**Kick-off: countertop nigiri robot with wasabi dispenser**

Sushi counters and takeaway kitchens lose their trained hands to shaping rice. They want a countertop machine that turns warm sushi rice into nigiri blocks, puts wasabi on each, and leaves the cook to lay on the fish.

**Output**
- 2,000 blocks an hour, 20 g each. The operator must be able to trim the weight.
- At least four finished blocks waiting at the front, standing free enough to pick up without squeezing them.
- About 0.4 ml of wasabi paste on each block, with at least 350 ml on board.
- At least 6 kg of cooked rice per filling, kept warm until used.

**Place and supply**
- No more than 500 mm wide, 550 mm deep and 720 mm high with everything fitted but the mains lead.
- No more than 42 kg empty, as two people lift it onto the counter.
- 230 V mains, also 110 V, through a detachable IEC lead. Rated power 160 W.

**Use**
- Two services a day in a wet kitchen, with rice vinegar, starch and salt about.
- Everything that touches rice comes off without tools after each service and is washed at up to 60 °C. What stays on the machine is wiped down, so neither water nor fingers may reach mains or gears while the rice parts are off.
- Opening the machine at the rice or the rollers must cut motor power.

**Making**
We build food machines, 500 of these a year. That volume does not justify stamping dies. Assembly is by hand, one machine at a time, so parts that must line up should find their own place. Motors and electrics must be replaceable in the field without disturbing the timing.

---

**1. What the rate asks**

2,000 an hour is one block every 1.8 s, or 40 kg of rice an hour. In that time a portion must be cut, dropped, pressed, moved on and dosed. I take 4 N m to turn the forming rollers, 3 N m to turn the table and up to 55 N on the press. All three need trials with rice.

**2. A round table with ten pockets**

Blocks travel in pockets on a 105 mm radius. Of eight pockets only three would stand well in front of the rice housing, one short of the brief. Of ten, five do: one under the nozzle and four finished. Each pocket has a loose bottom that climbs a fixed ramp by 25 mm, so its top ends 3 mm above the table and the block stands free. A rail over the bottom's cross pin pulls it down again before the next drop, since sticky rice could hold it up.

**3. Rollers that shape and cut in one turn**

A squeezed strip with a guillotine would need another timed motion in the washed zone. Instead, two six-flute acetal rollers close on a cavity 22 x 26 x 42 mm with 9 mm corners, about 21 ml, and one sixth of a turn releases it. Three pairs of fluted rollers above feed them, passing rice in the ratio 1.3 : 1.2 : 1 from top to bottom. The feed has its own motor, so the operator trims the weight by feeding more or less per block.

**4. One camshaft for drop, press and index**

Separate motors could lose step with each other after a jam. One camshaft turns once per block:
- 20:120 teeth turn the forming rollers by 60°.
- An eccentric lifts the press by 32 mm.
- A ten-slot Geneva steps the table, moving for 144° (0.72 s) and locking it for 216° (1.08 s).

Springs push the press down, so they press the rice and the cam does not. Their combined force is about 16 N at the bottom of the stroke and 51 N at the top.

Torque at the camshaft, if all peaks coincide:
- rollers: 4 / 6 = 0.7 N m
- table: 3 x 0.45 = 1.3 N m at mid-step
- press: 55 N x 16 mm = 0.9 N m

That is 2.9 N m against 4 N m rated. The motor's 110 rpm through 24:68 gives 38.8 rpm, or 2,300 blocks an hour.

The current limit holds the camshaft to 4.4 N m, which is 26 N m at the forming shaft in a jam. The wheel's key there is 16 mm long: 4,400 N on 12 x 1.5 mm of flank is 244 MPa, under the 300 MPa or so at which C45 yields. The 10 mm key used elsewhere would see twice that, and in the forming gears it does if the left roller alone jams: those gears, only 10 mm wide, need hubs and longer keys.

**5. A wall between rice and drives**

Bearings at both ends of the rollers would put one set in the rice. All eight roller shafts therefore stand out from the rear through a 3 mm stainless wall, each with a lip seal flush with the washed face. The rollers slide onto 10 mm hexagons. If rice holds both forming rollers at the rim, each takes half the jam torque: 13 N m / 31 mm = 420 N, acting 53 mm ahead of the front bearing. That bends the 12 mm shaft to about 130 MPa, below the 190 MPa or so at which stainless 303 yields. One roller held alone takes all 26 N m: 840 N and about 260 MPa, so both forming shafts need a stronger stainless. A hard object wedged between the rollers could push harder; that is to be worked out for the new shafts, then tested.

HDPE plates and side guides close the rice channel. They grow about 0.5 mm at each stud between 20 and 60 °C, so the plates sit on radial slots that give 1 mm.

**6. A hopper that lifts off over a sealed tray**

The funnel walls fall at about 60° or more to a trough swept by two counter-rotating blades. Funnel and trough hold about 7.9 litres. A 40 W mat under the tray warms the trough through two aluminium plates that meet face to face, so no cable goes to the washed part.

The tray covers the whole casing and drains through a hose. The blade pinion's hub is the only moving part that passes through it, in a seal; the rice spout has its own opening ahead of the food wall. Tooth force there is 3 N m / 24 mm / cos 20° = 133 N, so two bearings carry the pinion's shaft and the motor gives torque only.

With the trough off, the pinion would stand open in the tray. A bent cap waits in the gutter beside the trough, and the cook sets it over the pinion as soon as the trough is out. It overhangs the teeth, so that drops fall past them, and leaves slits of less than 7 mm, too narrow for a finger.

**7. A pump that the paste never touches**

A piston doser would have valves to wash. A peristaltic rotor with four rollers stays dry; the paste wets only the cylinder with its foot and piston, the barb, the tube and the nozzle. The rollers leave 2.6 mm for a doubled tube wall of 3.0 mm, so the tube shuts. A quarter turn sweeps 38 mm of a 4 mm bore, 0.48 ml, less what the rollers displace: about 0.4 ml. With four rollers, any quarter turn gives the same dose, so the pump needs no home position.

**8. Power, cables and guarding**

A 24 V, 150 W supply and one controller board face the rear panel, with every socket reached from behind. The harness runs behind the food wall, through grommets and glands to display and switch. Mains cores in front of that wall lie in a sheath, or are shut into the screen panel by a splash wall. Reed sensors at the cover and both sides of the lid are in series with the motor relay.

The Stop key on the touchscreen works only through the controller, so a latching stop button stands left of the screen, in series with those sensors. Its wires run in the display's cable. The flat strip there is only 19 mm wide, so the 30 mm head sits on a raised pad. Opening this circuit also clears Run, so nothing starts when the button is released.

**9. Making**

- **Moulded:** ABS base, cover and screen panel; PP hoppers, lid, tray and table; HDPE ramp; acetal pocket bottoms and blades. Shut-off faces lean about 3°.
- **Laser-cut and bent:** casing, food wall, deck, base plate, brackets and pinion cap. This needs no dies. Locating holes are finished in jigs or on the mill.
- **Milled:** aluminium bearing plates with all seats in one set-up; HDPE roller plates and guides.
- **Turned:** shafts, studs, rollers, pump rotor and piston.
- **Hobbed:** gears. Idlers, feed pinion and forming gears are to be hardened; the model still has them in plain C45.
- **Bought:** four planetary gear motors, 27 ball bearings, ten shaft seals, mitre gears, ball bushes and rods, supply, display, stop button, sensors and fan.

**10. Assembly and service**

1. Close the gearbox with the two forming rollers' gears in time. Build spindles, gearbox and press on the dowelled deck, with the Geneva below.
2. Lower the deck onto the base plate, then fit food wall and seals.
3. Fit base, ramp, hub, table and pocket bottoms. One bottom is hooked under the rail before the table goes on.
4. Add press springs, sensors and the nozzle's post and arm, then side panels, screen panel, tray, pinion cap and hopper pinion.
5. Through the open rear, fit main, feed and hopper motors and the electrics. They come out the same way, and the cam timing stays.
6. Mount trough and dispenser, and close the rear.
7. Fit arm, guides, rollers, cover, nozzle, hopper and lid by hand, as after each wash.

**11. Check against the brief**

| Target | Verdict |
|---|---|
| 2,000 blocks an hour | Met by the drive, 2,300; rice flow to be tested |
| 20 g, trimmed | 21 ml cavity; weight and trim to be tested |
| Four blocks waiting | Met, four beside the one under the nozzle |
| 0.4 ml of paste | To be tested |
| 350 ml on board | Met, about 425 ml |
| 6 kg of rice | 7.9 litres, enough if loose rice weighs 0.76 kg a litre or more; to be tested |
| Rice kept warm | To be tested |
| 500 x 550 x 720 mm | Met, about 450 x 495 x 640 with tube and inlet, measured without the mains lead |
| 42 kg | Met by estimate, about 37 kg where 35 was planned |
| 230 / 110 V, 160 W | Voltage met. Peak 6.2 A x 24 V = 149 W before supply losses, or 169 W at the mains with a typical 88 % efficiency, but only with three drives at their current limits, as in a jam. In normal work the main motor draws 2.9 / 4.4 of its 1.94 A limit, or 1.3 A, feed and hopper motors 1 A each, the heater 1.7 A, and fan, sensors and controller 0.4 A: 5.4 A, or 147 W at the mains. The pump runs only with the heater off, and draws less. As the efficiency is a guess, mains power is to be measured |
| Washing without tools | Met for all that lifts off. Shaft ends, studs and seals, which starch can reach, stay on the machine and are wiped; the buyer must say whether that will do |
| Water and fingers kept out | Tray, wall and seals provide for it; to be tested. Missed at the blade pinion, which stands open until the cook sets its cap |
| Opening cuts motor power | Provided; the lid sensors are to be tested |
| 500 a year, no stamping dies | Met |
| Parts find their own place | Met for all four drives, by dowels, spigots and seats. Screw holes alone would let the hopper motor's bracket shift by 0.25 mm either way, so two pegs enter the tray's wall beside the seal as it slides sideways onto the pinion, and set its height. One nut on each sensor but the cover's is preset to a gauge before the sensor goes in. Missed at the cover's sensor, which must still be set on each machine to let go before the cover is 10 mm open, as magnets and reeds vary; a switch with a fixed release point must replace it |
| Field replacement | Met |
| Vinegar and salt | Missed at the trough's heat plate, whose bare aluminium touches the warm rice: it needs a stainless face. Its twin in the tray and the table's hub are bare aluminium in the wet area too, and must be stainless. Roller, blade and table shafts, guide studs and blade pinion need a grade that resists salt better than 303, and the nozzle's clamp one better than 420 |

Weak spots still open:
- The lid magnets reach their sensors through iron rods, with an estimated 1.5 to 2 mT against a 1 mT pull-in. If measurement shows less, the magnets must grow.
- Blocks below roughly 13 g, an estimate, need other rollers and another press mould. How far the trim must reach is a question to the buyer.
- The pinion's cap guards only if the cook sets it. The blade motor has no power then, but a guard that closes by itself must replace the cap.

design.py (build123d, millimetres) builds the pieces and their assembly, and ends with product, the parts list, where each made piece names the folder of its shop programs. Its other words: bodies: what moves as one, the first standing still; joins: how the copies of a body hold; joints: a tree, each at 0 in the pose drawn; stops: copies that meet at the end of a range; couples: gears, screws, belts and cables; followers: pushed along until they touch; springs: their two ends; cables: drawn only; order: each copy with the way it comes from, and how far; show: about six seconds of the product at work; carries: the load of its use; yearly: how many are made in a year; spec: the ratings, loads, sizes and flows of such a product; drives: what moves each axis; tools: tool points with their payload. Part 1 of 5:

FILE: design.py
"""Countertop nigiri robot: hopper blades, feed and forming rollers, press, indexing table and paste pump."""
from functools import cache
from math import acos, atan2, cos, degrees, dist, hypot, pi, radians, sin, sqrt, tan

from build123d import *


# ---------------------------------------------------------------- housing (origin: on the counter, under the table's axis)
HEIGHT, HALF, FRONT_Y, SEAM_Y, REAR_Y = 640, 157, -152, 131.5, 337
FOOT_H, BASE_Z, DECK_Z, BAND_Z, HOPPER_Z, LID_Z = 15, 17, 76, 510, 520, 618
SKIN, SHEET, TRAY_T = 3, 1.2, 2  # moulded walls, casing sheet, the tray that closes the casing's top
BLEND = SKIN / 2  # inside corners of the ABS shells
CASING_TOP = HOPPER_Z - SKIN - TRAY_T
BOW_Y, BOW_R, BOW_X = 5, 260, 91  # the bowed middle of the front: nose, radius, half width
FACE_Y, FACE_R, STEP_X, STEP = 10, 700, 112, 4  # the flatter face beside it, and its outer step
CORNER_X, CORNER_Y, CORNER_R = 116, 62.5, 40
WAIST_Y, WAIST_Z, WAIST_SLOPE, WAIST_BLEND = 80, 343, 16, 5  # the vee between screen panel and front cover, and the radius of its two rims
CHUTE_X, CHUTE_Y, CHUTE_LEAN = 105, 70, 3.5  # gap in both for the roller plates; the mould shuts along its sides, which lean so many degrees
SHIELD = [(0, 130), (16, 136), (34, 157), (50, 191), (62, 226), (73, 275), (80, 324), (82, 345)]  # x, z of its edge
DOOR_X, DOOR_Z = (73, 134), 150  # the two openings that the blocks pass
SLOT_X, SLOT_Z = (139, 147), (164, 246)  # slots for the nozzle arm
SCOOP_X, SCOOP_Z = 58, 526  # facet on the hopper: half width at the rim, tip
TAB_Y, TAB_H = (260, 300), 6  # tabs that clock the upper hopper
LID_T, LID_SEAM, NOTCH_DEPTH, GRIP_DEPTH = 3.4, 2, 2, 7  # the lid's wall, the groove under it, its finger notches at the sides and in front
NOTCH_HALF, NOTCH_H, NOTCH_Y = 32, 10, 178
SCREEN = Plane((0, 28, 454), x_dir=(1, 0, 0), z_dir=(0, -cos(radians(12)), sin(radians(12))))
BEZEL, WINDOW, BEZEL_T = (140, 91), (102, 60), 1.5
BEZEL_STUDS = [(x, y) for x in (-58, 58) for y in (-32, 32)]
SWITCH_X, SWITCH_Y, SWITCH_CUT = 100, 40, (28.5, 22)  # cut-out of a 31 x 25 rocker
SWITCH = Plane((SWITCH_X, SWITCH_Y, WAIST_Z + 3 + (WAIST_Y - SWITCH_Y) * tan(radians(WAIST_SLOPE))), x_dir=(1, 0, 0),
               z_dir=(0, -sin(radians(WAIST_SLOPE)), -cos(radians(WAIST_SLOPE))))
SPLASH_Y, SPLASH_T, SPLASH_STANDOFF = 68, 1.5, 25  # the wall that shuts switch and display in: its rear face
STOP, STOP_Y, STOP_PAD = (-110, 470), 14, 32  # stop button: x, z; front and width of its pad, as the strip beside the bow is too narrow for it
PANEL_POST_L, COVER_POST_L = 101.5, 60  # from the food wall
PANEL_POSTS = [(x, z) for x in (-130, 130) for z in (370, 490)]
COVER_POSTS, COVER_SOCKET, COVER_SENSOR = [(-112, 300), (112, 300)], 4, (-104, 270)  # the posts enter the cover that far, and meet its magnets
REED_GAP = 10  # from its magnet to the cover's sensor, which is set by its two nuts to let go before the cover is 10 open
FEET = [(x, y) for x in (-138, 138) for y in (-8, 300)]

# ---------------------------------------------------------------- table
TABLE_R, TABLE_Z, TABLE_TOP, RIM_R, CAP_R = 137, 79, 123, 141, 54
POCKETS, POCKET_R, POCKET = 10, 105, (50, 26, 9)  # count, circle, length x width x corner
INDEX = 360 / POCKETS
TABLE_ANGLE = 90
STATIONS = [TABLE_ANGLE - k * INDEX for k in range(POCKETS)]  # drop, press, ... clockwise
POCKET_FLARE = 1.5  # lead-in of the pockets' mouths
LIFT, LIFTER_H, LIFTER_SKIRT, LIFTER_ROOF, NOSE_R, NOSE_T = 25, 37, 20, 2.4, 5, 3
GATE_FLAT = 0.4  # on both ends of a lifter: keeps the scar of its gate off the pocket's wall
LIFTER_PIN, LIFTER_PIN_HOLE, LIFTER_PIN_UP = (3, 14), 2.9, 3.5  # pressed through the nose, above its tip
WELL_R, WELL_Z, RAMP_Z, RAMP_Y = 121, 58, 64, (75, -15)  # the ramp climbs between these two y
WELL_ROUND = 3  # inside corners at the well's floor and rim
RAMP_SCREWS = [(86 * cos(radians(a)), 86 * sin(radians(a))) for a in (-10, 50, 130, 190)]
HEX, HEX_PLAY = 10, 0.2  # drive of rollers and blades
TABLE_WALL, HUB_D, PEG_R, PEG_D, PEG_L = 2.4, 88, 38, 5, 6  # the table's pegs drop into its hub
HUB_FLATS, HUB_FLAT_R, HUB_PLAY = POCKETS // 2, 5, 0.03  # flats and pegs stand two pockets apart, so the table is in step however it goes on
SEAT_Z, CUP_Z, DISH_Z = 95, 107, 110  # shaft's shoulder, floor of the table's cup, floor of the cap's dish

# ---------------------------------------------------------------- frame
BASE_T, PLATE_T, WALL_T, DECK_GAP = 6, 4, 3, 28
WALL_LIFT = 2  # the food wall hangs that far over the gear deck
PLATE_TOP = FOOT_H + BASE_T
SUB_Z = PLATE_TOP + DECK_GAP  # underside of the gear deck
SUB_TOP = SUB_Z + PLATE_T
WALL_Y, FRONT_T, GAP, REAR_T = 143, 16, 24, 10  # food wall, then the gearbox: plate, room, plate
FRONT_PLATE_Y = WALL_Y + WALL_T
GAP_Y = FRONT_PLATE_Y + FRONT_T
REAR_PLATE_Y = GAP_Y + GAP
BACK_Y = REAR_PLATE_Y + REAR_T
PLATE_X, PLATE_Z = (-95, 107), (SUB_TOP, 350)
DECK_SPACERS = [(-128, -20), (128, -20), (-128, 128), (128, 128), (-60, 295), (25, 300)]
DECK_DOWELS, FOOT_DOWELS, HOUSING_DOWELS = [(-128, 60), (128, 60)], (-60, 60), [(-20.5, 0), (20.5, 0)]  # locate deck, gearbox and bearing housings
DECK_WINDOWS, PLATE_WINDOW = [(-117, -36, 2, 56), (36, 117, 2, 56), (-44, 18, 38, 134), (-116, -66, 70, 134), (66, 116, 70, 134), (45, 128, 276, 302)], (-82, 45, 92, 164)  # save weight
PLATE_SPACERS = [(-82, 75), (30, 75), (95, 256), (-84, 338), (97, 340)]
FRONT_FEET, REAR_FEET = (-80, -40, 102), (-80, 15)  # x of the screws under each bearing plate
GUIDE_STUDS = [(x, z) for x in (-76, 76) for z in (215, 285)]
CASING_X, CASING_Z, CASING_SPACER = 147.5, (110, 325, 470), 10  # standoffs of the side panels' front flanges
CASING_POSTS = [(s * CASING_X, z) for s in (1, -1) for z in CASING_Z]
CASING_Y = WALL_Y - CASING_SPACER - SHEET
FLOOR_SCREWS = [(146, 165), (146, 260)]
REAR_SCREWS = [(x, z) for x in (-145, 145) for z in (60, 270, 480)]
HARNESS_HOLES = [(-136, 440), (136, 440)]
EARTH = [(55, 324), (-122, 325), (-105, 325), (85, 324)]  # on the base plate, a screw for each wire: inlet, supply, rear panel, bezel
REAR_EARTH = (-112, 45)  # x, z on the rear panel
AIR_INLET = [(-89 + 12 * k, 230) for k in range(6)]  # slots in the base plate

# ---------------------------------------------------------------- rollers and their gears
JOURNAL, COLLAR, FACE, SLEEVE_L, END_FLOAT = 12, 16, 10, 5, 0.5
COLLAR_L = GAP - FACE - SLEEVE_L - END_FLOAT
SHAFT_D, GEAR_Y = JOURNAL - 0.02, GAP_Y + COLLAR_L  # a sliding fit in bearings and gears
KEY, KEY_L, KEY_FLOOR, KEY_ROOF = 4, 10, 3.5, 7.8  # DIN 6885 A 4 x 4 x 10 on a 12 shaft
LONG_KEY_L = 16  # under the forming wheel, which bears the 26 N m of a stalled motor
ROLLER_L, ROLLER_PLAY = 41, 0.5
CHANNEL = ROLLER_L + 2 * ROLLER_PLAY  # between the roller plates: the length of a portion
ROLLER_Y = POCKET_R - ROLLER_L / 2
FRONT_GUIDE_T, BACK_GUIDE_T = 6, WALL_Y - POCKET_R - CHANNEL / 2
GUIDE_X, GUIDE_Z, TONGUE = 86, (169, 347), (18, 131)  # the roller plates, which pass under the screen panel; half width and end of their tongues
FORM_X, FORM_Z, FORM_D, FLUTES = 30, 188, 62, 6
PORTION = (22, 26, 9)  # width, height and corner of a closed cavity: 21 ml
RELIEF, RELIEF_Z = 2, FORM_Z - PORTION[1] / 2  # both roller plates step back under the closed cavity, so that the portion falls free
GROWTH, SHAFT_HOLE = 1, 13.5  # the HDPE plates grow 0.5 at each stud from 20 to 60 C: their slots let them go this far each way
FEED_LARGE, FEED_SMALL = (44, 8), (36, 6)  # diameter, flutes
FEED_TEETH = (26, 34, 40)  # module 1; low, middle and top row, which pass 1 : 1.2 : 1.3 of rice by volume
IDLER_TEETH, FEED_PINION_TEETH, FORM_TEETH = 25, 26, 60
WHEEL_MODULE, WHEEL_TEETH, CAM_PINION_TEETH = 1.25, 120, 20
DRIVE_MODULE, DRIVE_TEETH, PINION_TEETH, BLADE_TEETH = 2, 68, 24, 40
MITRE_MODULE, MITRE_TEETH, MITRE_BACK, MITRE_L = 1.5, 24, 31, 19
BACKLASH = 0.08  # of the module
BEARING_FIT, DOWEL_FIT = 0.01, 0.02  # interference of bearing rings and of dowels
DOWEL_DEPTH, DOWEL_SLOT = 6, 1.5  # blind holes for a 4 x 8 dowel


def polar(r, angle, about=(0, 0)):
    return about[0] + r * cos(radians(angle)), about[1] + r * sin(radians(angle))


def heading(a, b):
    return degrees(atan2(b[1] - a[1], b[0] - a[0]))


def leg(hypotenuse, side):
    return sqrt(hypotenuse ** 2 - side ** 2)


LOW_MESH, MID_MESH, TOP_MESH = [(teeth + IDLER_TEETH) / 2 for teeth in FEED_TEETH]
LOW_ROW = (27, FORM_Z + 50)
INNER_IDLER = (IDLER_TEETH / 2, LOW_ROW[1] + leg(LOW_MESH, LOW_ROW[0] - IDLER_TEETH / 2))
MID_ROW = (34, INNER_IDLER[1] + leg(MID_MESH, 34 - INNER_IDLER[0]))
TOP_ROW = (38, MID_ROW[1] + 45)
ROW_GAP = dist(MID_ROW, TOP_ROW)
OUTER_IDLER = polar(MID_MESH, heading(MID_ROW, TOP_ROW) - degrees(acos((ROW_GAP ** 2 + MID_MESH ** 2 - TOP_MESH ** 2) / (2 * ROW_GAP * MID_MESH))), MID_ROW)
FEED_MOTOR = polar((IDLER_TEETH + FEED_PINION_TEETH) / 2, 35, OUTER_IDLER)
SHAFTS = [(s * x, z) for x, z in (LOW_ROW, MID_ROW, TOP_ROW, (FORM_X, FORM_Z)) for s in (-1, 1)]  # x, z: left, right
IDLERS = [(s * x, z) for x, z in (INNER_IDLER, OUTER_IDLER) for s in (-1, 1)]

# ---------------------------------------------------------------- camshaft, indexer and press
CAM_Z = FORM_Z - 70
CAM_X = FORM_X + leg(WHEEL_MODULE * (WHEEL_TEETH + CAM_PINION_TEETH) / 2, FORM_Z - CAM_Z)
STROKE, CAM_D, FOLLOWER_D = 32, 54, 19  # the stroke reaches past the rice, so the springs press it and not the cam
GENEVA_C, GENEVA_PIN, LOCK_R, GENEVA_Z, DRIVE_Z = 120, 8, 29, 25, 36
CRANK_R, GENEVA_R = GENEVA_C * sin(pi / POCKETS), GENEVA_C * cos(pi / POCKETS)
DRIVER_ANGLE = 90 - INDEX / 2
DRIVER = polar(GENEVA_C, DRIVER_ANGLE)
UPRIGHT = (CAM_X, DRIVER[1] + leg(DRIVE_MODULE * DRIVE_TEETH, CAM_X - DRIVER[0]))
MAIN_MOTOR = (UPRIGHT[0] - DRIVE_MODULE * (DRIVE_TEETH + PINION_TEETH) / 2, UPRIGHT[1])
SPINDLE, HOUSING_D, HOUSING_H = 15, 50, 28
HOUSING_SCREWS = [polar(20.5, a) for a in (90, 210, 330)]
MAIN_PLATE = dict(t=PLATE_T, half=(42, 27.5), screws=[(u, v) for u in (-33, 33) for v in (-14, 14)], screw=5, dowels=[(-33, 0), (33, 0)], dowel=4 - DOWEL_FIT)  # motor plates, screwed on from the open side
FEED_PLATE = dict(t=WALL_T, half=(32, 20), screws=[(-25, 7), (25, -7)], screw=4, dowels=[(-25, -7), (25, 7)], dowel=4 + DOWEL_FIT)
FEED_PLATE_ANGLE, PINION_PASS = -45, 54  # the main motor lifts out with its pinion through that hole
ROD_X, ROD_Y, ROD_D, ROD_TOP = 131, (161, 185), 10, 279
ROD_SEAT_D, ROD_SEAT_DEPTH = ROD_D + DOWEL_FIT, 2  # bored in the gear deck: the rods' seats put the mould over its pocket
ROD_FOOT = SUB_TOP - ROD_SEAT_DEPTH
ROD_L = ROD_TOP - ROD_FOOT
SLIDE_X, SLIDE_Y, SLIDE_H, FINGER_H, FOLLOWER_UP = (114, 150), (148.2, 197), 60, 25, 9.5
SLIDE_LOW = CAM_Z + (CAM_D + FOLLOWER_D - STROKE) / 2 - FOLLOWER_UP  # its underside at the end of the stroke
BUSH_L, FINGER_Y, CAM_ROOM = 29, (GAP_Y + 1, GEAR_Y - 0.5), 4
ARM_SCREWS, ARM_THREAD = [(119, 153), (144, 173)], 10
CARRIER_X, CARRIER_Y = (116, 136), 103  # the tongue that reaches through the food wall
ARM_PINS, ARM_CLAMP = [(sum(CARRIER_X) / 2, y) for y in (109, 135)], (sum(CARRIER_X) / 2, 122)
SHUTTER_X, SHUTTER_T, SHUTTER_LAP = (108.5, 142), 1.5, 7
SHUTTER_Y = (FRONT_PLATE_Y + SLIDE_Y[0] + SHUTTER_T) / 2  # its rear face: it floats between food wall and slide
MOULD_H, MOULD_CUP, MOULD_PLAY, INSERT_HOLE = 25, 4, 1.5, (5, 8.5)
MOULD_PIN, MOULD_SCREW = polar(POCKET_R - 6, STATIONS[1]), polar(POCKET_R + 11, STATIONS[1])
BRACKET_SCREWS = [(ROD_X, ROD_TOP + 20), (ROD_X, ROD_TOP + 33)]
HOME_SENSOR = polar(34, 225, (CAM_X, CAM_Z))

# ---------------------------------------------------------------- hopper drive and electrics
BLADE_Z, BLADE_R, BLADE_L = 446, 35, 168
PADDLES, PADDLE_STEP, PADDLE_W, PADDLE_PITCH = 9, 18, 24, 35  # count, spacing, width, degrees to the shaft
BLADE_Y = (115, 115 + DRIVE_MODULE * BLADE_TEETH)
TROUGH_X, TROUGH_R, SPOUT_X, SPOUT_Z = 87, 39, 36, GUIDE_Z[1] + 0.5
TROUGH_Y, TROUGH_Z = (BLADE_Y[0] - TROUGH_R, BLADE_Y[1] + TROUGH_R), BLADE_Z - TROUGH_R - SKIN
MOUTH, NECK_H, SPIGOT_H = (132, 40, 296), 10, 8  # half width, front and rear of the funnel's top: its walls fall at 60 degrees or more
HEAT_PLATE, HEAT_Y, HEAT_T, HEAT_TONGUE = (160, 54), 166, 4, (3, 1)  # two plates, face to face, carry the mat's heat to the rice; width and thickness of the tongue that is moulded in
HEAT_PROUD = HEAT_T - SKIN  # each stands that far out of its moulding, so that metal meets metal
HEAT_Z, HEAT_TONGUE_Z = TROUGH_Z - HEAT_PROUD, HEAT_PROUD + (SKIN - HEAT_TONGUE[1]) / 2
PAD_Z, SHELF_Z, PAD_X, PAD_Y = HEAT_Z - HEAT_PROUD, HEAT_Z - HEAT_T, 88, 202  # top and underside of the tray's pad, its half width and rear edge
MAT, MAT_Y = (140, 32), 176.5
HOPPER_MOTOR = (BLADE_Y[1] + DRIVE_MODULE * (BLADE_TEETH + PINION_TEETH) / 2, BLADE_Z)  # y, z
SHELF_X, SHELF_Y, EAR_X, EAR_Y = 84, BACK_Y + 2, 122, 172  # the food wall's shelf, and the tabs at its top
TRAY_X, TRAY_Y, GUTTER = 118.5, (TROUGH_Y[0] - 3.8, TROUGH_Y[1] + 3.8), 6  # floor of the well that the trough stands in
TRAY_SCREWS = [(-131, 162), (131, 162)]
BLADE_GEAR_X, BUSH_X = -106, TROUGH_X + SKIN + 0.2
PINION_POCKET = (-122.5, -99.3, HOPPER_MOTOR[0] + 29, BLADE_Z - 30)  # in the tray's well: its sides, rear and floor
HOPPER_HUB, HOPPER_SEAL, SEAL_WALL_T = 20, (28, 4), 3.5  # the pinion's hub leaves the pocket through a 20 x 28 x 4 seal, flush in its thicker right wall
HOPPER_SEAL_X = PINION_POCKET[1]
DRAIN, DRAIN_HOSE, DRAIN_SPIGOT = (-108, 216), (8, 11), (8.6, 5.5, 16)  # in the gutter; the hose's bore and outside; the spigot's outside, bore and length
MOUNT_X, MOUNT_T, MOUNT_FLANGE, MOUNT_Z = -91, 2, 26, (264, 328)  # the hopper motor's bracket: its right face, and its flange on the gearbox
PINION_HOUSING_L = 23  # between bracket and motor: it holds the hopper pinion's two bearings
MOUNT_SCREWS, MOUNT_REAR_SCREWS = [(-76, 278), (-76, 318)], [(-76, 400), (-76, 455)]
MOUNT_PEGS = [(HOPPER_MOTOR[0] + 21, BLADE_Z), (HOPPER_MOTOR[0], BLADE_Z - 21)]  # y, z; they enter the tray's wall beside the seal
CHASSIS_X, CHASSIS_HALF, CHASSIS_Z, CHASSIS_T, CHASSIS_LIP, CHASSIS_OFF = -78, 62, (59, 379), 2, 12, 75  # the electrics face the rear panel
CHASSIS_Y = BACK_Y + CHASSIS_OFF
CHASSIS_SCREWS = [(x, z) for x in (-88, -58) for z in (66, 243)]
SUPPLY, SUPPLY_HOLES = (CHASSIS_X, 152), [(u, v) for u in (-58.5, 58.5) for v in (-38.5, 38.5)]  # x, z; 159 x 97 case
BOARD, BOARD_SIZE, BOARD_OFF = (CHASSIS_X, 315), (116, 120), 8
BOARD_HOLES = [(u * (BOARD_SIZE[0] / 2 - 5), v * (BOARD_SIZE[1] / 2 - 5)) for u in (-1, 1) for v in (-1, 1)]
SOCKETS = {"main": (-40, 44), "feed": (-17, 44), "hopper": (6, 44), "pump": (29, 44), "lid left": (50, 38), "display": (50, 24), "beam in": (50, 8), "beam out": (50, -5), "cover": (50, -17),
           "table": (50, -30), "heater": (50, -43), "home": (-50, 20), "fan": (-50, 4), "lid right": (-50, -26), "supply": (-14, -51)}  # on the board
FAN, FAN_HOLES = (25, 230), [(u, v) for u in (-25, 25) for v in (-25, 25)]  # x, z; 60 mm fan
INLET, REAR_VENTS = (40, 95), [(CHASSIS_X + 10 * k, 110) for k in range(-4, 5)]  # x, z; IEC C14 with fuse drawer
BEAM_X, BEAM_Z, BEAM_SCREWS = 98, 386, (113, 123)
TABLE_SENSOR = (-104, 140)
# A reed sensor under the tray at each side, the two in series, so that the lid cannot be tipped up about one of them.
# An iron rod in the upper hopper's hollow wall leads the field of a magnet in the lid down to each, 1.5 to 2 mT at the contact
LID_SENSORS = [(s * 142.5, 160) for s in (-1, 1)]
SMALL_MOTOR = dict(d=36, gear=39.5, long=110.5, shaft=20, flat=15, boss=22, pcd=28, screw=3, deep=7)
LARGE_MOTOR = dict(d=42, gear=50, long=131, shaft=22, flat=16, boss=25, pcd=32, screw=4, deep=8)

# ---------------------------------------------------------------- paste dispenser
PUMP_X, PUMP_Y, PUMP_Z = 212, 94, 261  # middle of the chamber, on the head's face
HEAD_W, HEAD_T, HEAD_UP, HEAD_DOWN = 78, 34, 59, 68
HEAD_APRON, HEAD_BODY_DOWN, KNOB_BOSS = 8, 50, 22  # only an apron of that thickness reaches below the body; width of the boss behind it
ROTOR_D, TRACK_D, TRACK_T = 46, 56, 21.5  # a peristaltic pump
TUBE_D, TUBE_BORE, TUBE_Y, TUBE_BEND = 7, 4, 12, 12  # the tube lies that far behind the face
PUMP_ROLLERS, PUMP_ROLLER_D, PINCH = 4, 14, 2.6  # a quarter turn gives the same 0.4 ml from any angle
COVER_T, KNOB_DOWN = 5, 48
PUMP_STUDS, OUTLET_UP = [(-25.5, 35), (25.5, 35)], 23
HEAD_SCREWS, HEAD_DOWELS = [(x, z) for x in (-28, 28) for z in (-30, 30)], [(-33, 0), (33, 0)]
SOCKET_D, SOCKET_L = 18, 9
CYLINDER_D, CYLINDER_WALL, CYLINDER_L, CYLINDER_FOOT, PISTON_T = 70, 2.5, 161, 10, 18
BOX_X, BOX_Y, BOX_Z, BOX_T = 258, (PUMP_Y + HEAD_T, 320), (214, 312), 2
BOX_SIDE_SCREWS, BOX_TOP_SCREWS = [(140, 226), (191, 232), (233, 232), (308, 226)], [(191, 305), (240, 305)]
BOX_MOUNTS, BOX_CABLE = [(y, z) for y in (160, 295) for z in (248, 295)], (270, 262)
NOZZLE, NOZZLE_D, NOZZLE_Z, NOZZLE_SOCKET = (104, -30), 9, (182, 233), 6.7
CLAMP_Z, CLAMP_H, CLAMP_SCREW_X, BRACKET_SCREW_Y = 195, 16, 126, -8
NOZZLE_ARM_X, NOZZLE_ARM_Z, NOZZLE_TRAVEL = 140, 205, 28
NOZZLE_SLOT_Y, NOZZLE_GUIDES, NOZZLE_POST_SCREWS = 55, (NOZZLE_ARM_Z, NOZZLE_ARM_Z + 85), [(122, z) for z in (207, 230, 253)]


# ================================================================ modelling helpers
def at_z(z):
    return Plane.XY.offset(z)


def at_y(y):
    """Sketch plane with coordinates x, z that looks toward the front."""
    return Plane.XZ.offset(-y)


def at_x(x):
    """Sketch plane with coordinates y, z that looks toward the right."""
    return Plane.YZ.offset(x)


def outline(points, plane=Plane.XY):
    """A closed polygon; a third number rounds that corner."""
    with BuildSketch(plane) as sketch:
        with BuildLine():
            Polyline(*[p[:2] for p in points], close=True)
        make_face()
        for p in points:
            if len(p) > 2 and p[2]:
                fillet(sketch.vertices().sort_by_distance((p[0], p[1], 0))[0], p[2])
    return sketch.sketch


def panel(u0, u1, v0, v1, r=0, plane=Plane.XY):
    return outline([(u0, v0, r), (u1, v0, r), (u1, v1, r), (u0, v1, r)], plane)


def discs(points, d, plane=Plane.XY):
    with BuildSketch(plane) as sketch:
        with Locations(*points):
            Circle(d / 2)
    return sketch.sketch


def slots(points, length, width, angle=0, plane=Plane.XY):
    with BuildSketch(plane) as sketch:
        with Locations(*points):
            SlotOverall(length, width, rotation=angle)
    return sketch.sketch


def radial_slots(points, about, width, plane=Plane.XY):
    """Slots that point at one place, which stays put as the piece grows."""
    with BuildSketch(plane) as sketch:
        for p in points:
            with Locations(p):
                SlotCenterToCenter(2 * GROWTH, width, rotation=heading(about, p))
    return sketch.sketch


def hexagon(flats, plane=Plane.XY):
    return outline([polar(flats / sqrt(3), 30 + 60 * k) for k in range(6)], plane)


def hub_flats(play=0):
    return [polar((HUB_FLAT_R + play) / cos(pi / HUB_FLATS), 360 / HUB_FLATS * (k + 0.5)) for k in range(HUB_FLATS)]


def block(x0, x1, y0, y1, z0, z1, mode=Mode.ADD):
    extrude(panel(x0, x1, y0, y1, plane=at_z(z0)), z1 - z0, dir=(0, 0, 1), mode=mode)


def raise_from(sketch, plane, amount, mode=Mode.ADD):
    """Extrudes a sketch that was drawn on XY from that plane, along its normal."""
    extrude(plane * sketch, amount, dir=plane.z_dir, mode=mode)


def sink(sketch, plane, depth):
    """Cuts a sketch that was drawn on XY into the face at that plane."""
    raise_from(sketch, plane, -depth, Mode.SUBTRACT)


def turn(profile, mode=Mode.ADD, at=Location()):
    """Revolves a list of (radius, z) about the z axis of a location."""
    revolve(at * outline(profile, Plane.XZ), Axis.Z.located(at), mode=mode)


def drill(points, d, plane, depth, point=False):
    """Holes into the face at that plane; with point, they end in the drill's cone."""
    if not point:
        return sink(discs(points, d), plane, depth)
    for p in points:
        turn([(0, 0), (d / 2, 0), (d / 2, -depth), (0, -depth - 0.3 * d)], Mode.SUBTRACT, plane.location * Pos(*p))


PITCH = {3: 0.5, 4: 0.7, 5: 0.8, 6: 1, 8: 1.25, 10: 1.5}


def tap(points, d, plane, depth):
    """Blind tapped holes, drilled three pitches deeper than their thread."""
    drill(points, d - PITCH[d], plane, depth + 3 * PITCH[d], point=True)
    drill(points, d, plane, depth)


def stepped(*steps, lead=0.5):
    """Profile of a shaft from (diameter, from, to) steps, with a lead-in at both ends."""
    edge = [p for d, a, b in steps for p in ((d / 2, a), (d / 2, b))]
    (r0, z0), (r1, z1) = edge[0], edge[-1]
    return [(0, z0), (r0 - lead, z0), (r0, z0 + lead), *edge[1:-1], (r1, z1 - lead), (r1 - lead, z1), (0, z1)]


def bore(d, z0, z1, lead=0.3):
    """A through hole on the z axis, with a lead-in at both mouths."""
    turn([(0, z0), (d / 2 + lead, z0), (d / 2, z0 + lead), (d / 2, z1 - lead), (d / 2 + lead, z1), (0, z1)], Mode.SUBTRACT)


def folded(path, t, r=None):
    """Section of a bent sheet. path follows one face, and the metal lies on its left; bends are square, r inside."""
    r = r or t
    ways = [Vector(b[0] - a[0], b[1] - a[1]).normalized() for a, b in zip(path, path[1:])]
    near, far = [], []
    for k, p in enumerate(path):
        a, b = ways[max(k - 1, 0)], ways[min(k, len(ways) - 1)]
        side, shift = round(a.cross(b).Z), (a + b) / (1 + a.dot(b)) * t
        near.append((*p, {0: 0, 1: r + t, -1: r}[side]))
        far.append((p[0] - shift.Y, p[1] + shift.X, {0: 0, 1: r, -1: r + t}[side]))
    return outline(near + far[::-1])


def taper(bottom, top, mode=Mode.ADD):
    loft([bottom, top], ruled=True, mode=mode)


def boss(points, d, plane, length, mode=Mode.ADD, draft=0.6):
    """Drafted posts, d across at the plane, that widen behind it."""
    for p in points:
        turn([(0, 0), (d / 2, 0), (d / 2 + length * tan(radians(draft)), -length), (0, -length)], mode, plane.location * Pos(*p))


# ================================================================ the skin
def plan(z, grow=0, bow=BOW_X, rear=REAR_Y, square=False):
    """The housing seen from above: bowed middle (none if bow is 0), flanking strips, round corners, straight sides."""
    def face(x):
        return x, FACE_Y + x * x / (2 * FACE_R) - grow

    def nose(x):
        return x, BOW_Y + x * x / (2 * BOW_R) - grow

    r = CORNER_R + grow
    back = rear if square else rear + grow
    with BuildSketch(at_z(z)) as sketch:
        with BuildLine():
            if bow:
                ThreePointArc(nose(-bow), nose(0), nose(bow))
            else:
                ThreePointArc(face(-STEP_X), face(0), face(STEP_X))
            for s in (-1, 1):
                if bow:
                    Polyline(nose(s * bow), face(s * (bow + STEP)), face(s * STEP_X))
                Line(face(s * STEP_X), (s * CORNER_X, CORNER_Y - r))
                ThreePointArc((s * CORNER_X, CORNER_Y - r), polar(r, -90 + s * 45, (s * CORNER_X, CORNER_Y)), (s * (CORNER_X + r), CORNER_Y))
                Polyline((s * (CORNER_X + r), CORNER_Y), (s * (HALF + grow), min(SEAM_Y, back - 1)), (s * (HALF + grow), back))
            Line((-HALF - grow, back), (HALF + grow, back))
        make_face()
        if not square:
            fillet(sketch.vertices().group_by(Axis.Y)[-1], max(grow + 2.5, 1))
    return sketch.sketch


def base_plan(z, inset, deck):
    """The base at its foot (a rounded rectangle) or at its deck (which hugs the table)."""
    x, corner, rim = HALF - inset, 42 - inset, RIM_R + 7 - inset
    with BuildSketch(at_z(z)) as sketch:
        with BuildLine():
            if deck:
                ThreePointArc(polar(rim, -130), (0, -rim), polar(rim, -50))
            else:
                ThreePointArc((corner - x, FRONT_Y + 2 + inset), (0, FRONT_Y + inset), (x - corner, FRONT_Y + 2 + inset))
            for s in (-1, 1):
                if deck:
                    ThreePointArc(*[polar(rim, -90 + s * a) for a in (40, 51, 62)])
                    TangentArc(polar(rim, -90 + s * 62), (s * (x - 1), 30), tangent=polar(1, 90 - s * 28))
                    Line((s * (x - 1), 30), (s * (x - 0.6), WALL_Y + 10))
                else:
                    centre = (s * (x - corner), FRONT_Y + 2 + inset + corner)
                    ThreePointArc(*[polar(corner, -90 + s * a, centre) for a in (0, 45, 90)])
                    Polyline((s * x, centre[1]), (s * x, 30), (s * x, WALL_Y + 10))
            Line((-x + 0.6 * deck, WALL_Y + 10), (x - 0.6 * deck, WALL_Y + 10))
        make_face()
    return sketch.sketch


def circles_at(body, z):
    """The whole circles among its edges at that height."""
    return [e for e in body.edges() if e.is_closed and abs(e.center().Z - z) < 0.01]


@cache
def base_body(inset=0):
    """The base as a solid: skirt, sloping apron, deck, the ramp's well and the collar round the table shaft."""
    top, foot = DECK_Z - inset, BASE_Z - 2 * inset
    with BuildPart() as body:
        sections = [base_plan(foot, inset - 0.1, False), base_plan(BASE_Z + 8, inset + 0.1, False), base_plan(top - 2, inset, True), base_plan(top, inset + 1.5, True)]
        loft(sections, ruled=True)
        if inset:  # under the deck's edge
            fillet([e for e in body.edges().group_by(Axis.Z)[-1] if e.center().Y < WALL_Y], BLEND)
        turn([(0, DECK_Z + 1), (WELL_R + 1 + inset, DECK_Z + 1), (WELL_R + inset, WELL_Z - inset), (0, WELL_Z - inset)], Mode.SUBTRACT)
        collar = HOUSING_D / 2 + 5 - inset
        turn([(0, WELL_Z - 5), (collar + 1, WELL_Z - 5), (collar, SEAT_Z - 9 - inset), (0, SEAT_Z - 9 - inset)])
        fillet(circles_at(body, WELL_Z - inset), WELL_ROUND + inset)  # under the table
        fillet(circles_at(body, top), WELL_ROUND + SKIN - inset)
        fillet(circles_at(body, SEAT_Z - 9 - inset), BLEND + SKIN - inset)
    return body.part


@cache
def make_base():
    with BuildPart() as base:
        add(base_body())
        add(base_body(SKIN), mode=Mode.SUBTRACT)
        block(-HALF - 1, HALF + 1, WALL_Y - 0.5, WALL_Y + 20, 0, 100, Mode.SUBTRACT)
        for s in (-1, 1):  # the deck runs on between the side panels' flanges
            block(*sorted((s * 138, s * (HALF + 1))), SEAM_Y, WALL_Y, 0, 100, Mode.SUBTRACT)
        boss([(0, 0)], 32, at_z(SEAT_Z - 2), 8)
        fillet(min(circles_at(base, SEAT_Z - 9), key=lambda e: e.length), BLEND)
        drill([(0, 0)], 26, at_z(SEAT_Z - 2), 7)  # seat of a 15 x 26 x 7 lip seal
        drill([(0, 0)], 21, at_z(SEAT_Z - 2), 12)
        boss([(x, -y) for x, y in RAMP_SCREWS], 9, Plane((0, 0, SUB_TOP), x_dir=(1, 0, 0), z_dir=(0, 0, -1)), WELL_Z - SUB_TOP - 1)
        drill(RAMP_SCREWS, 4.5, at_z(WELL_Z), WELL_Z - SUB_TOP)
    return base.part


def waist(side, inset):
    """Side view of all that lies below (side -1) or above (side 1) the vee between cover and panel."""
    z, rise = WAIST_Z + side * (3 + inset * 1.04), side * (WAIST_Y + 20) * tan(radians(WAIST_SLOPE))
    far = WAIST_Z + side * 400
    return outline([(-20, z + rise), (WAIST_Y, z), (SEAM_Y + 30, z - side * 3.6), (SEAM_Y + 30, far), (-20, far)])


def waist_rim(body):
    """The edges where the vee meets the front and the sides."""
    vee = [f for f in body.faces().filter_by(GeomType.PLANE) if abs(f.normal_at().Z) > 0.9 and abs(f.center().Z - WAIST_Z) < 30]
    return [e for f in vee for e in f.edges() if e.geom_type != GeomType.LINE or e.length < HALF]


def shield(y, grow):
    """The shield's edge in the plane at y, moved outward by grow."""
    edge = [(-x, z) for x, z in SHIELD[:0:-1]] + SHIELD
    ways = [heading(edge[max(k - 1, 0)], edge[min(k + 1, len(edge) - 1)]) for k in range(len(edge))]
    points = [polar(grow, way - 90, p) for p, way in zip(edge, ways)]
    with BuildSketch(at_y(y)) as sketch:
        with BuildLine():
            Spline(*points)
            Polyline(points[-1], (points[-1][0], 360), (points[0][0], 360), points[0])
        make_face()
    return sketch.sketch


@cache
def cover_body(inset=0):
    """The front cover as a solid: its face with the sunk shield, whose domed floor stands out at the top."""
    foot, dome = DECK_Z - 20 * inset, 230

    def arc(z, y):
        with BuildSketch(at_z(z)) as sketch:
            with BuildLine():
                ThreePointArc((-95, y + 95 ** 2 / (2 * dome)), (0, y), (95, y + 95 ** 2 / (2 * dome)))
                Polyline((95, y + 95 ** 2 / (2 * dome)), (95, 50), (-95, 50), (-95, y + 95 ** 2 / (2 * dome)))
            make_face()
        return sketch.sketch

    with BuildPart() as body:
        extrude(plan(foot, -inset, 0, SEAM_Y + 3 * inset, True), 350 - foot, dir=(0, 0, 1))
        taper(shield(8 + inset, 7 + inset / 3), shield(21 + inset, -4 + inset / 3), Mode.SUBTRACT)
        taper(arc(120, 14 + inset), arc(349, 2 + inset))
        raise_from(waist(-1, inset), at_x(-170), 340, Mode.INTERSECT)
        fillet(waist_rim(body), WAIST_BLEND - inset)
    return body.part


def through_front(points, grow=0, mode=Mode.SUBTRACT):
    """A window with draft, along y through the cover's face; points are (x, z, corner), anticlockwise."""
    def moved(by):
        out = []
        for a, p, b in zip(points[-1:] + points, points, points[1:] + points[:1]):
            first, second = polar(by, heading(a, p) - 90), polar(by, heading(p, b) - 90)
            out.append((p[0] + first[0] + second[0], p[1] + first[1] + second[1], p[2] and p[2] + by))
        return out

    lean = 0.5 if mode == Mode.SUBTRACT else -0.5
    taper(outline(moved(grow + lean), at_y(0)), outline(moved(grow - lean), at_y(55)), mode)


def chute(z0, z1, mode=Mode.SUBTRACT):
    """The gap for the roller plates, wider toward the rear."""
    rear = SEAM_Y + 10
    x = CHUTE_X + (rear - CHUTE_Y) * tan(radians(CHUTE_LEAN))
    raise_from(outline([(-CHUTE_X, CHUTE_Y), (CHUTE_X, CHUTE_Y), (x, rear), (-x, rear)]), at_z(z0), z1 - z0, mode)


@cache
def make_front_cover():
    sill, rim = TABLE_TOP + 3, RIM_R + 8
    doors = [[(a, sill - 5, 0), (b, sill - 5, 0), (b, DOOR_Z, 6), (a, DOOR_Z, 6)] for a, b in (DOOR_X, (-DOOR_X[1], -DOOR_X[0]))]
    slits = [[(a, SLOT_Z[0], 1), (b, SLOT_Z[0], 1), (b, SLOT_Z[1], 1), (a, SLOT_Z[1], 1)] for a, b in (SLOT_X, (-SLOT_X[1], -SLOT_X[0]))]
    with BuildPart() as beads:
        for window in doors + slits:
            through_front(window, 3 if window in doors else 2, Mode.ADD)
        extrude(plan(DECK_Z, 1.4, 0, SEAM_Y, True), 200, dir=(0, 0, 1), mode=Mode.INTERSECT)
    with BuildPart() as cover:
        add(cover_body())
        add(beads.part)
        taper(panel(-CHUTE_X, CHUTE_X, 330, WAIST_Z - 1.5, plane=at_y(CHUTE_Y - SKIN)), panel(-CHUTE_X, CHUTE_X, 330, WAIST_Z - 1.4, plane=at_y(CHUTE_Y)))
        add(cover_body(SKIN), mode=Mode.SUBTRACT)
        chute(320, 350)
        for window in doors + slits:
            through_front(window)
        through_front([(-rim, 60, 0), (rim, 60, 0), (rim, TABLE_Z + 5, 0), (RIM_R + 1, TABLE_Z + 5, 0), (RIM_R + 1, sill, 0), (-RIM_R - 1, sill, 0), (-RIM_R - 1, TABLE_Z + 5, 0), (-rim, TABLE_Z + 5, 0)])
        add(posts(COVER_POSTS + [COVER_SENSOR], COVER_POST_L, 14, 9, 0.6, cover_body(1)))
        fillet(post_roots(cover, COVER_POSTS + [COVER_SENSOR], COVER_POST_L, 14), BLEND / 2)
        fillet(cover.edges().filter_by(Axis.X).sort_by_distance((0, CHUTE_Y - SKIN, WAIST_Z - 2 * SKIN))[0], BLEND)  # root of the ledge
        for seats, depth in ((COVER_POSTS, COVER_SOCKET + 3), ([COVER_SENSOR], 3)):  # for 10 x 3 magnets
            raise_from(discs(seats, 10.1), at_y(WALL_Y - COVER_POST_L), depth, Mode.SUBTRACT)
    return cover.part


def posts(points, standoff, d, hole, draft, within):
    """Hollow bosses from the inside of a shell's face back to standoffs of that length."""
    end, points = Plane((0, WALL_Y - standoff, 0), x_dir=(-1, 0, 0), z_dir=(0, 1, 0)), [(-x, z) for x, z in points]
    with BuildPart() as bosses:
        boss(points, d, end, 70)
        boss(points, hole, end, 70, Mode.SUBTRACT, -draft)
        add(within, mode=Mode.INTERSECT)
    return bosses.part


def post_roots(shell, points, standoff, d):
    """The edges where those bosses meet the shell's inside.."""
    def at_root(edge):
        on = [edge @ t for t in (0, 0.5, 1)]
        return any(all(d / 2 < dist((p.X, p.Z), axis) < d / 2 + 1 and p.Y < WALL_Y - standoff - 1 for p in on) for axis in points)

    return shell.edges().filter_by(at_root)


@cache
def panel_body(inset=0):
    """The screen panel as a solid, with the leaning recess and the crescent that its sill cuts from the bow."""
    top, floor = CASING_TOP + 20 * inset, SCREEN.offset(-inset)
    w, h = BEZEL[0] / 2 + 0.5 + inset, BEZEL[1] / 2 + 0.5
    with BuildPart() as body:
        lean = 8 / (BAND_Z - WAIST_Z)
        taper(*[plan(z, -inset, BOW_X + lean * (z - BAND_Z) + inset / 3, SEAM_Y + 3 * inset, True) for z in (335, top)])
        raise_from(waist(1, inset), at_x(-170), 340, Mode.INTERSECT)
        fillet(waist_rim(body), WAIST_BLEND - inset)
        taper(panel(-w, w, -h - inset * 0.6, h + inset, 2, floor), panel(-w - 2, w + 2, 382 - inset * 1.3, 504 + inset, 2, at_y(-5)), Mode.SUBTRACT)
    return body.part


def panel_room():
    """The inside of the screen panel, rounded where the recess meets the bow.."""
    with BuildPart() as room:
        add(panel_body(SKIN))
        bow = room.faces().sort_by_distance((0, BOW_Y + SKIN, BAND_Z))[0]
        fillet(bow.inner_wires()[0].edges(), BLEND)
    return room.part


@cache
def panel_moulding():
    with BuildPart() as shell:
        add(panel_body())
        boss([STOP], STOP_PAD, at_y(STOP_Y), 12)
        add(panel_room(), mode=Mode.SUBTRACT)
        boss([STOP], STOP_PAD - 2 * SKIN, at_y(STOP_Y + SKIN), 12, Mode.SUBTRACT)
        drill([STOP], 16.2, at_y(STOP_Y), SKIN)
        chute(330, 360)
        taper(panel(-62, 62, 416, 491, 3, at_y(10)), panel(-61.5, 61.5, 416.5, 490.5, 3, at_y(50)), Mode.SUBTRACT)
        add(posts(PANEL_POSTS, PANEL_POST_L, 9, 5, 0, panel_body(1)))
        fillet(post_roots(shell, PANEL_POSTS, PANEL_POST_L, 9), BLEND / 2)
    return shell.part


@cache
def make_screen_panel():
    with BuildPart() as shell:
        add(panel_moulding())
        sink(panel(-SWITCH_CUT[0] / 2, SWITCH_CUT[0] / 2, -SWITCH_CUT[1] / 2, SWITCH_CUT[1] / 2, 1.5), SWITCH.offset(1), 5)
    return shell.part


def spout_plan(z, grow):
    return panel(-SPOUT_X - grow, SPOUT_X + grow, ROLLER_Y + 1 - grow, ROLLER_Y + ROLLER_L - 1 + grow, 4 + grow, at_z(z))


def trough_plan(z, grow, r=0):
    return panel(-TROUGH_X - grow, TROUGH_X + grow, TROUGH_Y[0] - grow, TROUGH_Y[1] + grow, r, at_z(z))


@cache
def trough_body(grow=0, below=0):
    """The room for the rice in the lower hopper: an upright trough whose whole floor the blades sweep, and the spout.."""
    with BuildPart() as body:
        taper(*[trough_plan(z, grow + (z - BLADE_Z) * tan(radians(1))) for z in (BLADE_Z - TROUGH_R - grow, HOPPER_Z - grow * 0.7)])
        fillet(body.edges().filter_by(Axis.X).group_by(Axis.Z)[0], TROUGH_R - 1 + grow)
        taper(spout_plan(SPOUT_Z - below, grow), spout_plan(BLADE_Z, grow + 1))
    return body.part


def heat_face(t):
    with BuildPart() as face:
        raise_from(panel(*[s * c / 2 for c in HEAT_PLATE for s in (-1, 1)], 4), Plane.XY, t)
    return face.part


@cache
def make_heat_plate():
    """Moulded into the trough's floor, and its twin into the tray's pad, by the tongue all round. z = 0 is the face that meets the twin.."""
    (x, y), (wide, thick) = (c / 2 for c in HEAT_PLATE), HEAT_TONGUE
    with BuildPart() as plate:
        add(heat_face(HEAT_T))
        raise_from(panel(-x - wide, x + wide, -y - wide, y + wide, 4 + wide), at_z(HEAT_TONGUE_Z), thick)
    return plate.part


HEAT_PLATES = [Pos(0, HEAT_Y, HEAT_Z) * Rot(0, turned_over, 0) for turned_over in (0, 180)]  # in the trough, in the tray


@cache
def lower_hopper_moulding():
    top = HOPPER_Z + SPIGOT_H
    with BuildPart() as hopper:
        taper(plan(BAND_Z, 2.6), plan(HOPPER_Z, 2.4))
        taper(plan(BAND_Z, 0.8), plan(HOPPER_Z - SKIN, 0.6), Mode.SUBTRACT)
        add(trough_body(SKIN))
        add(trough_body(0, 1), mode=Mode.SUBTRACT)
        with BuildPart(mode=Mode.ADD):  # spigot inside the upper hopper's skirt, open at the tabs
            taper(plan(HOPPER_Z, -0.6, BOW_X + 1.1), plan(top, -1.1, BOW_X + 1.2))
            taper(plan(HOPPER_Z, -3.2, BOW_X + 2), plan(top, -2.9, BOW_X + 1.9), Mode.SUBTRACT)
            taper(*[panel(-HALF, HALF, TAB_Y[0] - g, TAB_Y[1] + g, plane=at_z(z)) for z, g in ((HOPPER_Z, 3), (top, 4))], Mode.SUBTRACT)
        for s in (-1, 1):
            taper(*[panel(*sorted((s * (HALF - 1 + g), s * (HALF + 2.3 - g))), TAB_Y[0] + g, TAB_Y[1] - g, plane=at_z(z)) for z, g in ((HOPPER_Z, 0), (HOPPER_Z + TAB_H, 0.15))])
        raise_from(discs(TRAY_SCREWS, 9), at_z(HOPPER_Z - SKIN), 1.9, Mode.SUBTRACT)  # for the heads of the tray's screws
        add(HEAT_PLATES[0] * make_heat_plate(), mode=Mode.SUBTRACT)
    return hopper.part


BUSH_SEATS, BEAM_HOLE = {-1: 14, 1: 12}, 10  # flanged bushes 12 x 14 at the left and 10 x 12 at the right
BEAM_WALL_X, PANE_T, PANE_FLANGE = SPOUT_X + SKIN + 0.45, 1.2, 2.5  # the spout's outside at the light beam; its windows' wall and flange


@cache
def make_beam_window():
    """Clarified PP, welded into the spout by its flange. Its pane lies flush inside, where the passing rice wipes it.."""
    r = BEAM_HOLE / 2
    with BuildPart() as window:
        turn([(0, -SKIN), (r - 0.04, -SKIN), (r, 0), (r + PANE_FLANGE, 0), (r + PANE_FLANGE - 0.05, PANE_T), (r - PANE_T, PANE_T), (r - PANE_T - 0.1, PANE_T - SKIN), (0, PANE_T - SKIN)])
    return window.part

@cache
def make_lower_hopper():
    with BuildPart() as hopper:
        add(lower_hopper_moulding())
        for side, d in BUSH_SEATS.items():
            raise_from(discs([(y, BLADE_Z) for y in BLADE_Y], d), Plane.YZ, side * 100, Mode.SUBTRACT)
        drill([(POCKET_R, BEAM_Z)], BEAM_HOLE, at_x(50), 100)  # for the windows of the light beam
    return hopper.part


def neck_plan(z, inset):
    """The hopper's neck, which stands up inside the lid.."""
    x, front = HALF - 4 - inset, 21 + inset
    with BuildSketch(at_z(z)) as sketch:
        with BuildLine():
            ThreePointArc((-x, front + 14), (0, front), (x, front + 14))
            Polyline((x, front + 14), (x, REAR_Y - 3 - inset), (-x, REAR_Y - 3 - inset), (-x, front + 14))
        make_face()
        fillet(sketch.vertices().group_by(Axis.Y)[0], CORNER_R - 4 - inset)
        fillet(sketch.vertices().group_by(Axis.Y)[-1], 14 - inset)
    return sketch.sketch


FLUX_ROD, FLUX_Z = 8, (HOPPER_Z + 0.5, LID_Z + NECK_H - 1.5)  # moulded in


@cache
def make_flux_rod():
    """Of a magnetic grade."""
    long = FLUX_Z[1] - FLUX_Z[0]
    with BuildPart() as rod:
        turn(stepped((FLUX_ROD, 0, long - 9), (FLUX_ROD - 1.5, long - 9, long - 6), (FLUX_ROD, long - 6, long)))
    return rod.part


@cache
def hopper_body(inset=0):
    """The upper hopper as a solid ring: skirt with its facet, shoulder, neck and inner funnel."""
    shoulder, top, foot = LID_Z - inset, LID_Z + NECK_H - inset, HOPPER_Z - inset
    wall = inset * 1.1  # of the funnel, measured level
    dish = 300  # radius of the facet's hollow
    depth = SCOOP_X ** 2 / 2 * (1 / BOW_R + 1 / dish) + 2

    def scoop(z):
        y = BOW_Y - 2.3 + inset + depth * (z - SCOOP_Z) / (LID_Z - SCOOP_Z)
        end = y - 80 ** 2 / (2 * dish)
        with BuildSketch(at_z(z)) as sketch:
            with BuildLine():
                ThreePointArc((-80, end), (0, y), (80, end))
                Polyline((80, end), (80, -20), (-80, -20), (-80, end))
            make_face()
        return sketch.sketch

    with BuildPart() as body:
        taper(plan(foot, 2.4 - inset, BOW_X + inset / 3), plan(shoulder - LID_SEAM, 0.4 - inset, BOW_X + inset / 3))
        taper(plan(shoulder - LID_SEAM, -0.9 - inset, BOW_X - 1 + inset / 3), plan(shoulder, -1 - inset, BOW_X - 1 + inset / 3))
        taper(scoop(HOPPER_Z - 5), scoop(LID_Z + 5), Mode.SUBTRACT)
        taper(neck_plan(shoulder - 1, inset), neck_plan(top, inset + 0.3))
        mouth = panel(-MOUTH[0] - wall, MOUTH[0] + wall, MOUTH[1] - wall, MOUTH[2] + wall, 36 + wall, at_z(LID_Z + NECK_H))
        taper(trough_plan(HOPPER_Z, wall, 4 + wall), mouth, Mode.SUBTRACT)  # all of it falls to the blades
        if inset:
            taper(trough_plan(foot, wall, 4 + wall), trough_plan(HOPPER_Z, wall, 4 + wall), Mode.SUBTRACT)
    return body.part


@cache
def make_upper_hopper():
    with BuildPart() as hopper:
        add(hopper_body())
        add(hopper_body(2.6), mode=Mode.SUBTRACT)
        for s in (-1, 1):
            add(tab_room(s), mode=Mode.SUBTRACT)
        for p in LID_SENSORS:
            turn([(0, -16), (FLUX_ROD / 2 + 1.5, -16), (FLUX_ROD / 2 + 1.8, 0), (0, 0)], at=Pos(*p, FLUX_Z[1]))
            add(Pos(*p, FLUX_Z[0]) * make_flux_rod(), mode=Mode.SUBTRACT)
    return hopper.part


def tab_room(side, reach=12):
    with BuildPart() as room:
        taper(*[panel(*sorted((side * (HALF - 5), side * (HALF + reach))), TAB_Y[0] - g, TAB_Y[1] + g, plane=at_z(z)) for z, g in ((HOPPER_Z - 1, 1), (HOPPER_Z + TAB_H + 1, 0.4))])
    return room.part


@cache
def lid_body(inset=0):
    """The lid as a solid, with a softened top edge and a sunk field."""
    top = HEIGHT - inset
    with BuildPart() as body:
        loft([plan(z, g - inset, BOW_X + inset / 3) for z, g in ((LID_Z - inset, 1.4), (top - 2, 0.9), (top - 0.6, 0.3), (top, -1))], ruled=True)
        taper(panel(-132 - inset, 132 + inset, 48 - inset, 312 + inset, 14 + inset, at_z(top - 4)), panel(-138 - inset, 138 + inset, 42 - inset, 318 + inset, 20 + inset, at_z(top + 1)), Mode.SUBTRACT)
    return body.part


def finger_notches(reach=12):
    """A recess in each side of the lid's skirt, and a gap in its front."""
    notch = [(-NOTCH_HALF, -1), (NOTCH_HALF, -1), (NOTCH_HALF - 2, NOTCH_H, 4), (2 - NOTCH_HALF, NOTCH_H, 4)]
    with BuildPart() as notches:
        for s in (-1, 1):
            raise_from(Pos(NOTCH_Y, LID_Z) * outline(notch), at_x(s * (HALF - 4)), s * (4 + reach))
        taper(plan(LID_Z - 2, 1.3 - NOTCH_DEPTH), plan(LID_Z + 11, 1.5 - NOTCH_DEPTH), Mode.SUBTRACT)
        raise_from(Pos(0, LID_Z) * outline(notch), at_y(BOW_Y + GRIP_DEPTH - 1), GRIP_DEPTH + reach)
    return notches.part


LID_MAGNET_SIZE, LID_MAGNET_Z = (15, 6), LID_Z + 12.5  # moulded in and magnetised afterwards


@cache
def make_lid():
    d, high = LID_MAGNET_SIZE
    with BuildPart() as lid:
        add(lid_body())
        add(lid_body(LID_T), mode=Mode.SUBTRACT)
        add(finger_notches(), mode=Mode.SUBTRACT)
        with BuildPart(mode=Mode.ADD):
            for p in LID_SENSORS:
                turn([(0, -1.2), (d / 2 + 1.8, -1.2), (d / 2 + 2, high + 1.5), (0, high + 1.5)], at=Pos(*p, LID_MAGNET_Z))
            for grows, mode in (((1.8, 2.1), Mode.ADD), ((0.3, 0), Mode.SUBTRACT)):  # the wall behind the front grip
                taper(*[panel(-NOTCH_HALF - g, NOTCH_HALF + g, -10, BOW_Y + GRIP_DEPTH + g, 1 + g, at_z(z)) for z, g in zip((LID_Z, HEIGHT), grows)], mode)
            add(lid_body(1), mode=Mode.INTERSECT)
        for p in LID_SENSORS:
            turn([(0, -1.2), (d / 2 - 1.8, -1.2), (d / 2 - 2, 0), (d / 2, 0), (d / 2, high), (0, high)], Mode.SUBTRACT, Pos(*p, LID_MAGNET_Z))
    return lid.part


def pocket_plan(grow, z, angle=0, r=0, short=0):
    length, width, corner = POCKET
    end = length / 2 + grow - short
    return Rot(0, 0, angle) * Pos(r, 0, z) * panel(-end, end, -width / 2 - grow, width / 2 + grow, corner + grow)


def pocket_ends(angle):
    """Foot and mouth of a pocket's drafted bore."""
    return pocket_plan(0, TABLE_Z, angle, POCKET_R), pocket_plan(0.42, TABLE_TOP + 1, angle, POCKET_R)


def table_profile(inset):
    """Half section of the turntable's skirt, top and middle cup."""
    top = TABLE_TOP - inset
    return [(0, CUP_Z - inset), (CAP_R + 0.3 + inset, CUP_Z - inset), (CAP_R + 0.7 + inset, top), (TABLE_R - inset, top, 2 if inset < 1 else 0), (TABLE_R + 0.8 - inset, TABLE_Z - inset), (0, TABLE_Z - inset)]


RAIL_R, RAIL_Y, RAIL_T = (POCKET_R + 3, POCKET_R + 9), (-24, 85), 2.5  # the return rail: inner edge and wall, ends at its foot, thickness
RAIL_LEAN = tan(radians(3))  # of its ends and of the ramp's flank beside it, where the mould shuts
RAIL_LEAD, WALL_FLARE, LIP_FLARE = (-1, -13), 1.3, 3  # between these angles its wall and its lip flare outward, and catch a lifter that leans
RAIL_UP = LIFTER_PIN_UP + LIFTER_PIN[0] / 2 + 1.3  # its underside, above the ramp
RAMP_ROOM_Z = RAMP_Z + LIFT + RAIL_UP + RAIL_T + 1.7
RAMP_ROOM = [(POCKET_R - 5.3, TABLE_Z - 1), (RAIL_R[1] + 5.3, TABLE_Z - 1), (RAIL_R[1] + 4, RAMP_ROOM_Z), (POCKET_R - 4, RAMP_ROOM_Z)]  # the mould shuts along its sides, which lean 3 degrees


@cache
def make_turntable():
    with BuildPart() as table:
        turn(table_profile(0))
        turn([(0, TABLE_Z), (RIM_R, TABLE_Z), (RIM_R - 0.1, TABLE_Z + 2), (TABLE_R, TABLE_Z + 4), (0, TABLE_Z + 4)])
        for a in STATIONS:  # grip ribs, between the pockets
            turn([(0, TABLE_Z + 1), (3, TABLE_Z + 1), (2.2, TABLE_TOP - 3), (0, TABLE_TOP - 2)], at=Pos(*polar(TABLE_R - 0.6, a + INDEX / 2)))
        turn(table_profile(TABLE_WALL), Mode.SUBTRACT)
        for a in STATIONS:  # sleeves that guide the lifters
            taper(pocket_plan(1.6, TABLE_Z + 1, a, POCKET_R), pocket_plan(2, TABLE_TOP - 1, a, POCKET_R))
            taper(*pocket_ends(a), Mode.SUBTRACT)
            taper(pocket_plan(0.2, TABLE_TOP - POCKET_FLARE - 0.2, a, POCKET_R), pocket_plan(0.4 + POCKET_FLARE, TABLE_TOP, a, POCKET_R), Mode.SUBTRACT)
        turn(RAMP_ROOM, Mode.SUBTRACT)
        for a in STATIONS[::2]:
            turn([(0, 0), (PEG_D / 2 + 0.05, 0), (PEG_D / 2, 0.6 - PEG_L), (PEG_D / 2 - 0.6, -PEG_L), (0, -PEG_L)], at=Pos(*polar(PEG_R, a), HUB_TOP))
        turn([(0, HUB_TOP), (6.2, HUB_TOP), (6.3, CUP_Z), (0, CUP_Z)], Mode.SUBTRACT)
    return table.part


HUB_TOP, HUB_HOLES = CUP_Z - TABLE_WALL, [polar(PEG_R, 360 / HUB_FLATS * k) for k in range(HUB_FLATS)]


@cache
def make_table_hub():
    """Slides on the shaft's five flats, and carries and drives the table.."""
    with BuildPart() as hub:
        turn(stepped((HUB_D, SEAT_Z, HUB_TOP)))
        raise_from(outline(hub_flats(HUB_PLAY)), at_z(SEAT_Z), HUB_TOP - SEAT_Z, Mode.SUBTRACT)
        drill(HUB_HOLES, PEG_D + 0.2, at_z(HUB_TOP), HUB_TOP - SEAT_Z)
    return hub.part


@cache
def make_table_cap():
    """Lies in the table's cup; the thumb screw sinks in its dish."""
    high, floor = TABLE_TOP - CUP_Z, DISH_Z - CUP_Z
    with BuildPart() as cap:
        turn([(2.75, 0), (CAP_R - 0.5, 0), (CAP_R, 0.5), (CAP_R, high - 1), (CAP_R - 1, high), (38, high), (28, floor), (2.75, floor)])
    return cap.part


@cache
def lifter_moulding():
    """Bottom mould: a cup upside down, with a nose that rides on the ramp. Its top lies at z = 0."""
    with BuildPart() as lifter:
        taper(pocket_plan(-0.25, -LIFTER_SKIRT), pocket_plan(-0.45, 0))
        end = POCKET[0] / 2 - GATE_FLAT
        taper(*[panel(g - end, end - g, -POCKET[1], POCKET[1], plane=at_z(z)) for z, g in ((-LIFTER_SKIRT, 0.25), (0, 0.45))], Mode.INTERSECT)
        with BuildPart(mode=Mode.SUBTRACT) as hollow:
            taper(pocket_plan(-2.25, -LIFTER_SKIRT, short=GATE_FLAT), pocket_plan(-2.65, -LIFTER_ROOF, short=GATE_FLAT))
            fillet(hollow.edges().group_by(Axis.Z)[-1], LIFTER_ROOF / 2)
        with BuildPart(mode=Mode.ADD):  # nose
            taper(panel(-NOSE_T / 2 + 0.1, NOSE_T / 2 - 0.1, -8, 8, plane=at_z(-LIFTER_H)), panel(-NOSE_T / 2 - 0.25, NOSE_T / 2 + 0.25, -8, 8, plane=at_z(-1)))
            with BuildSketch(at_x(-5)):
                with Locations((0, NOSE_R - LIFTER_H)):
                    Circle(NOSE_R)
                add(outline([(-NOSE_R, NOSE_R - LIFTER_H), (NOSE_R, NOSE_R - LIFTER_H), (NOSE_R + 2, 0), (-NOSE_R - 2, 0)]))
            extrude(amount=10, mode=Mode.INTERSECT)
        fillet(lifter.faces().filter_by(Plane.XY).sort_by(Axis.Z)[-2].inner_wires()[0].edges(), LIFTER_ROOF / 4)
    return lifter.part


@cache
def make_lifter():
    with BuildPart() as lifter:
        add(lifter_moulding())
        drill([(0, LIFTER_PIN_UP - LIFTER_H)], LIFTER_PIN_HOLE, at_x(NOSE_T), 2 * NOSE_T)  # for the pin that runs under the return rail
    return lifter.part


RAMP_SLOPE = LIFT / (RAMP_Y[0] - RAMP_Y[1])
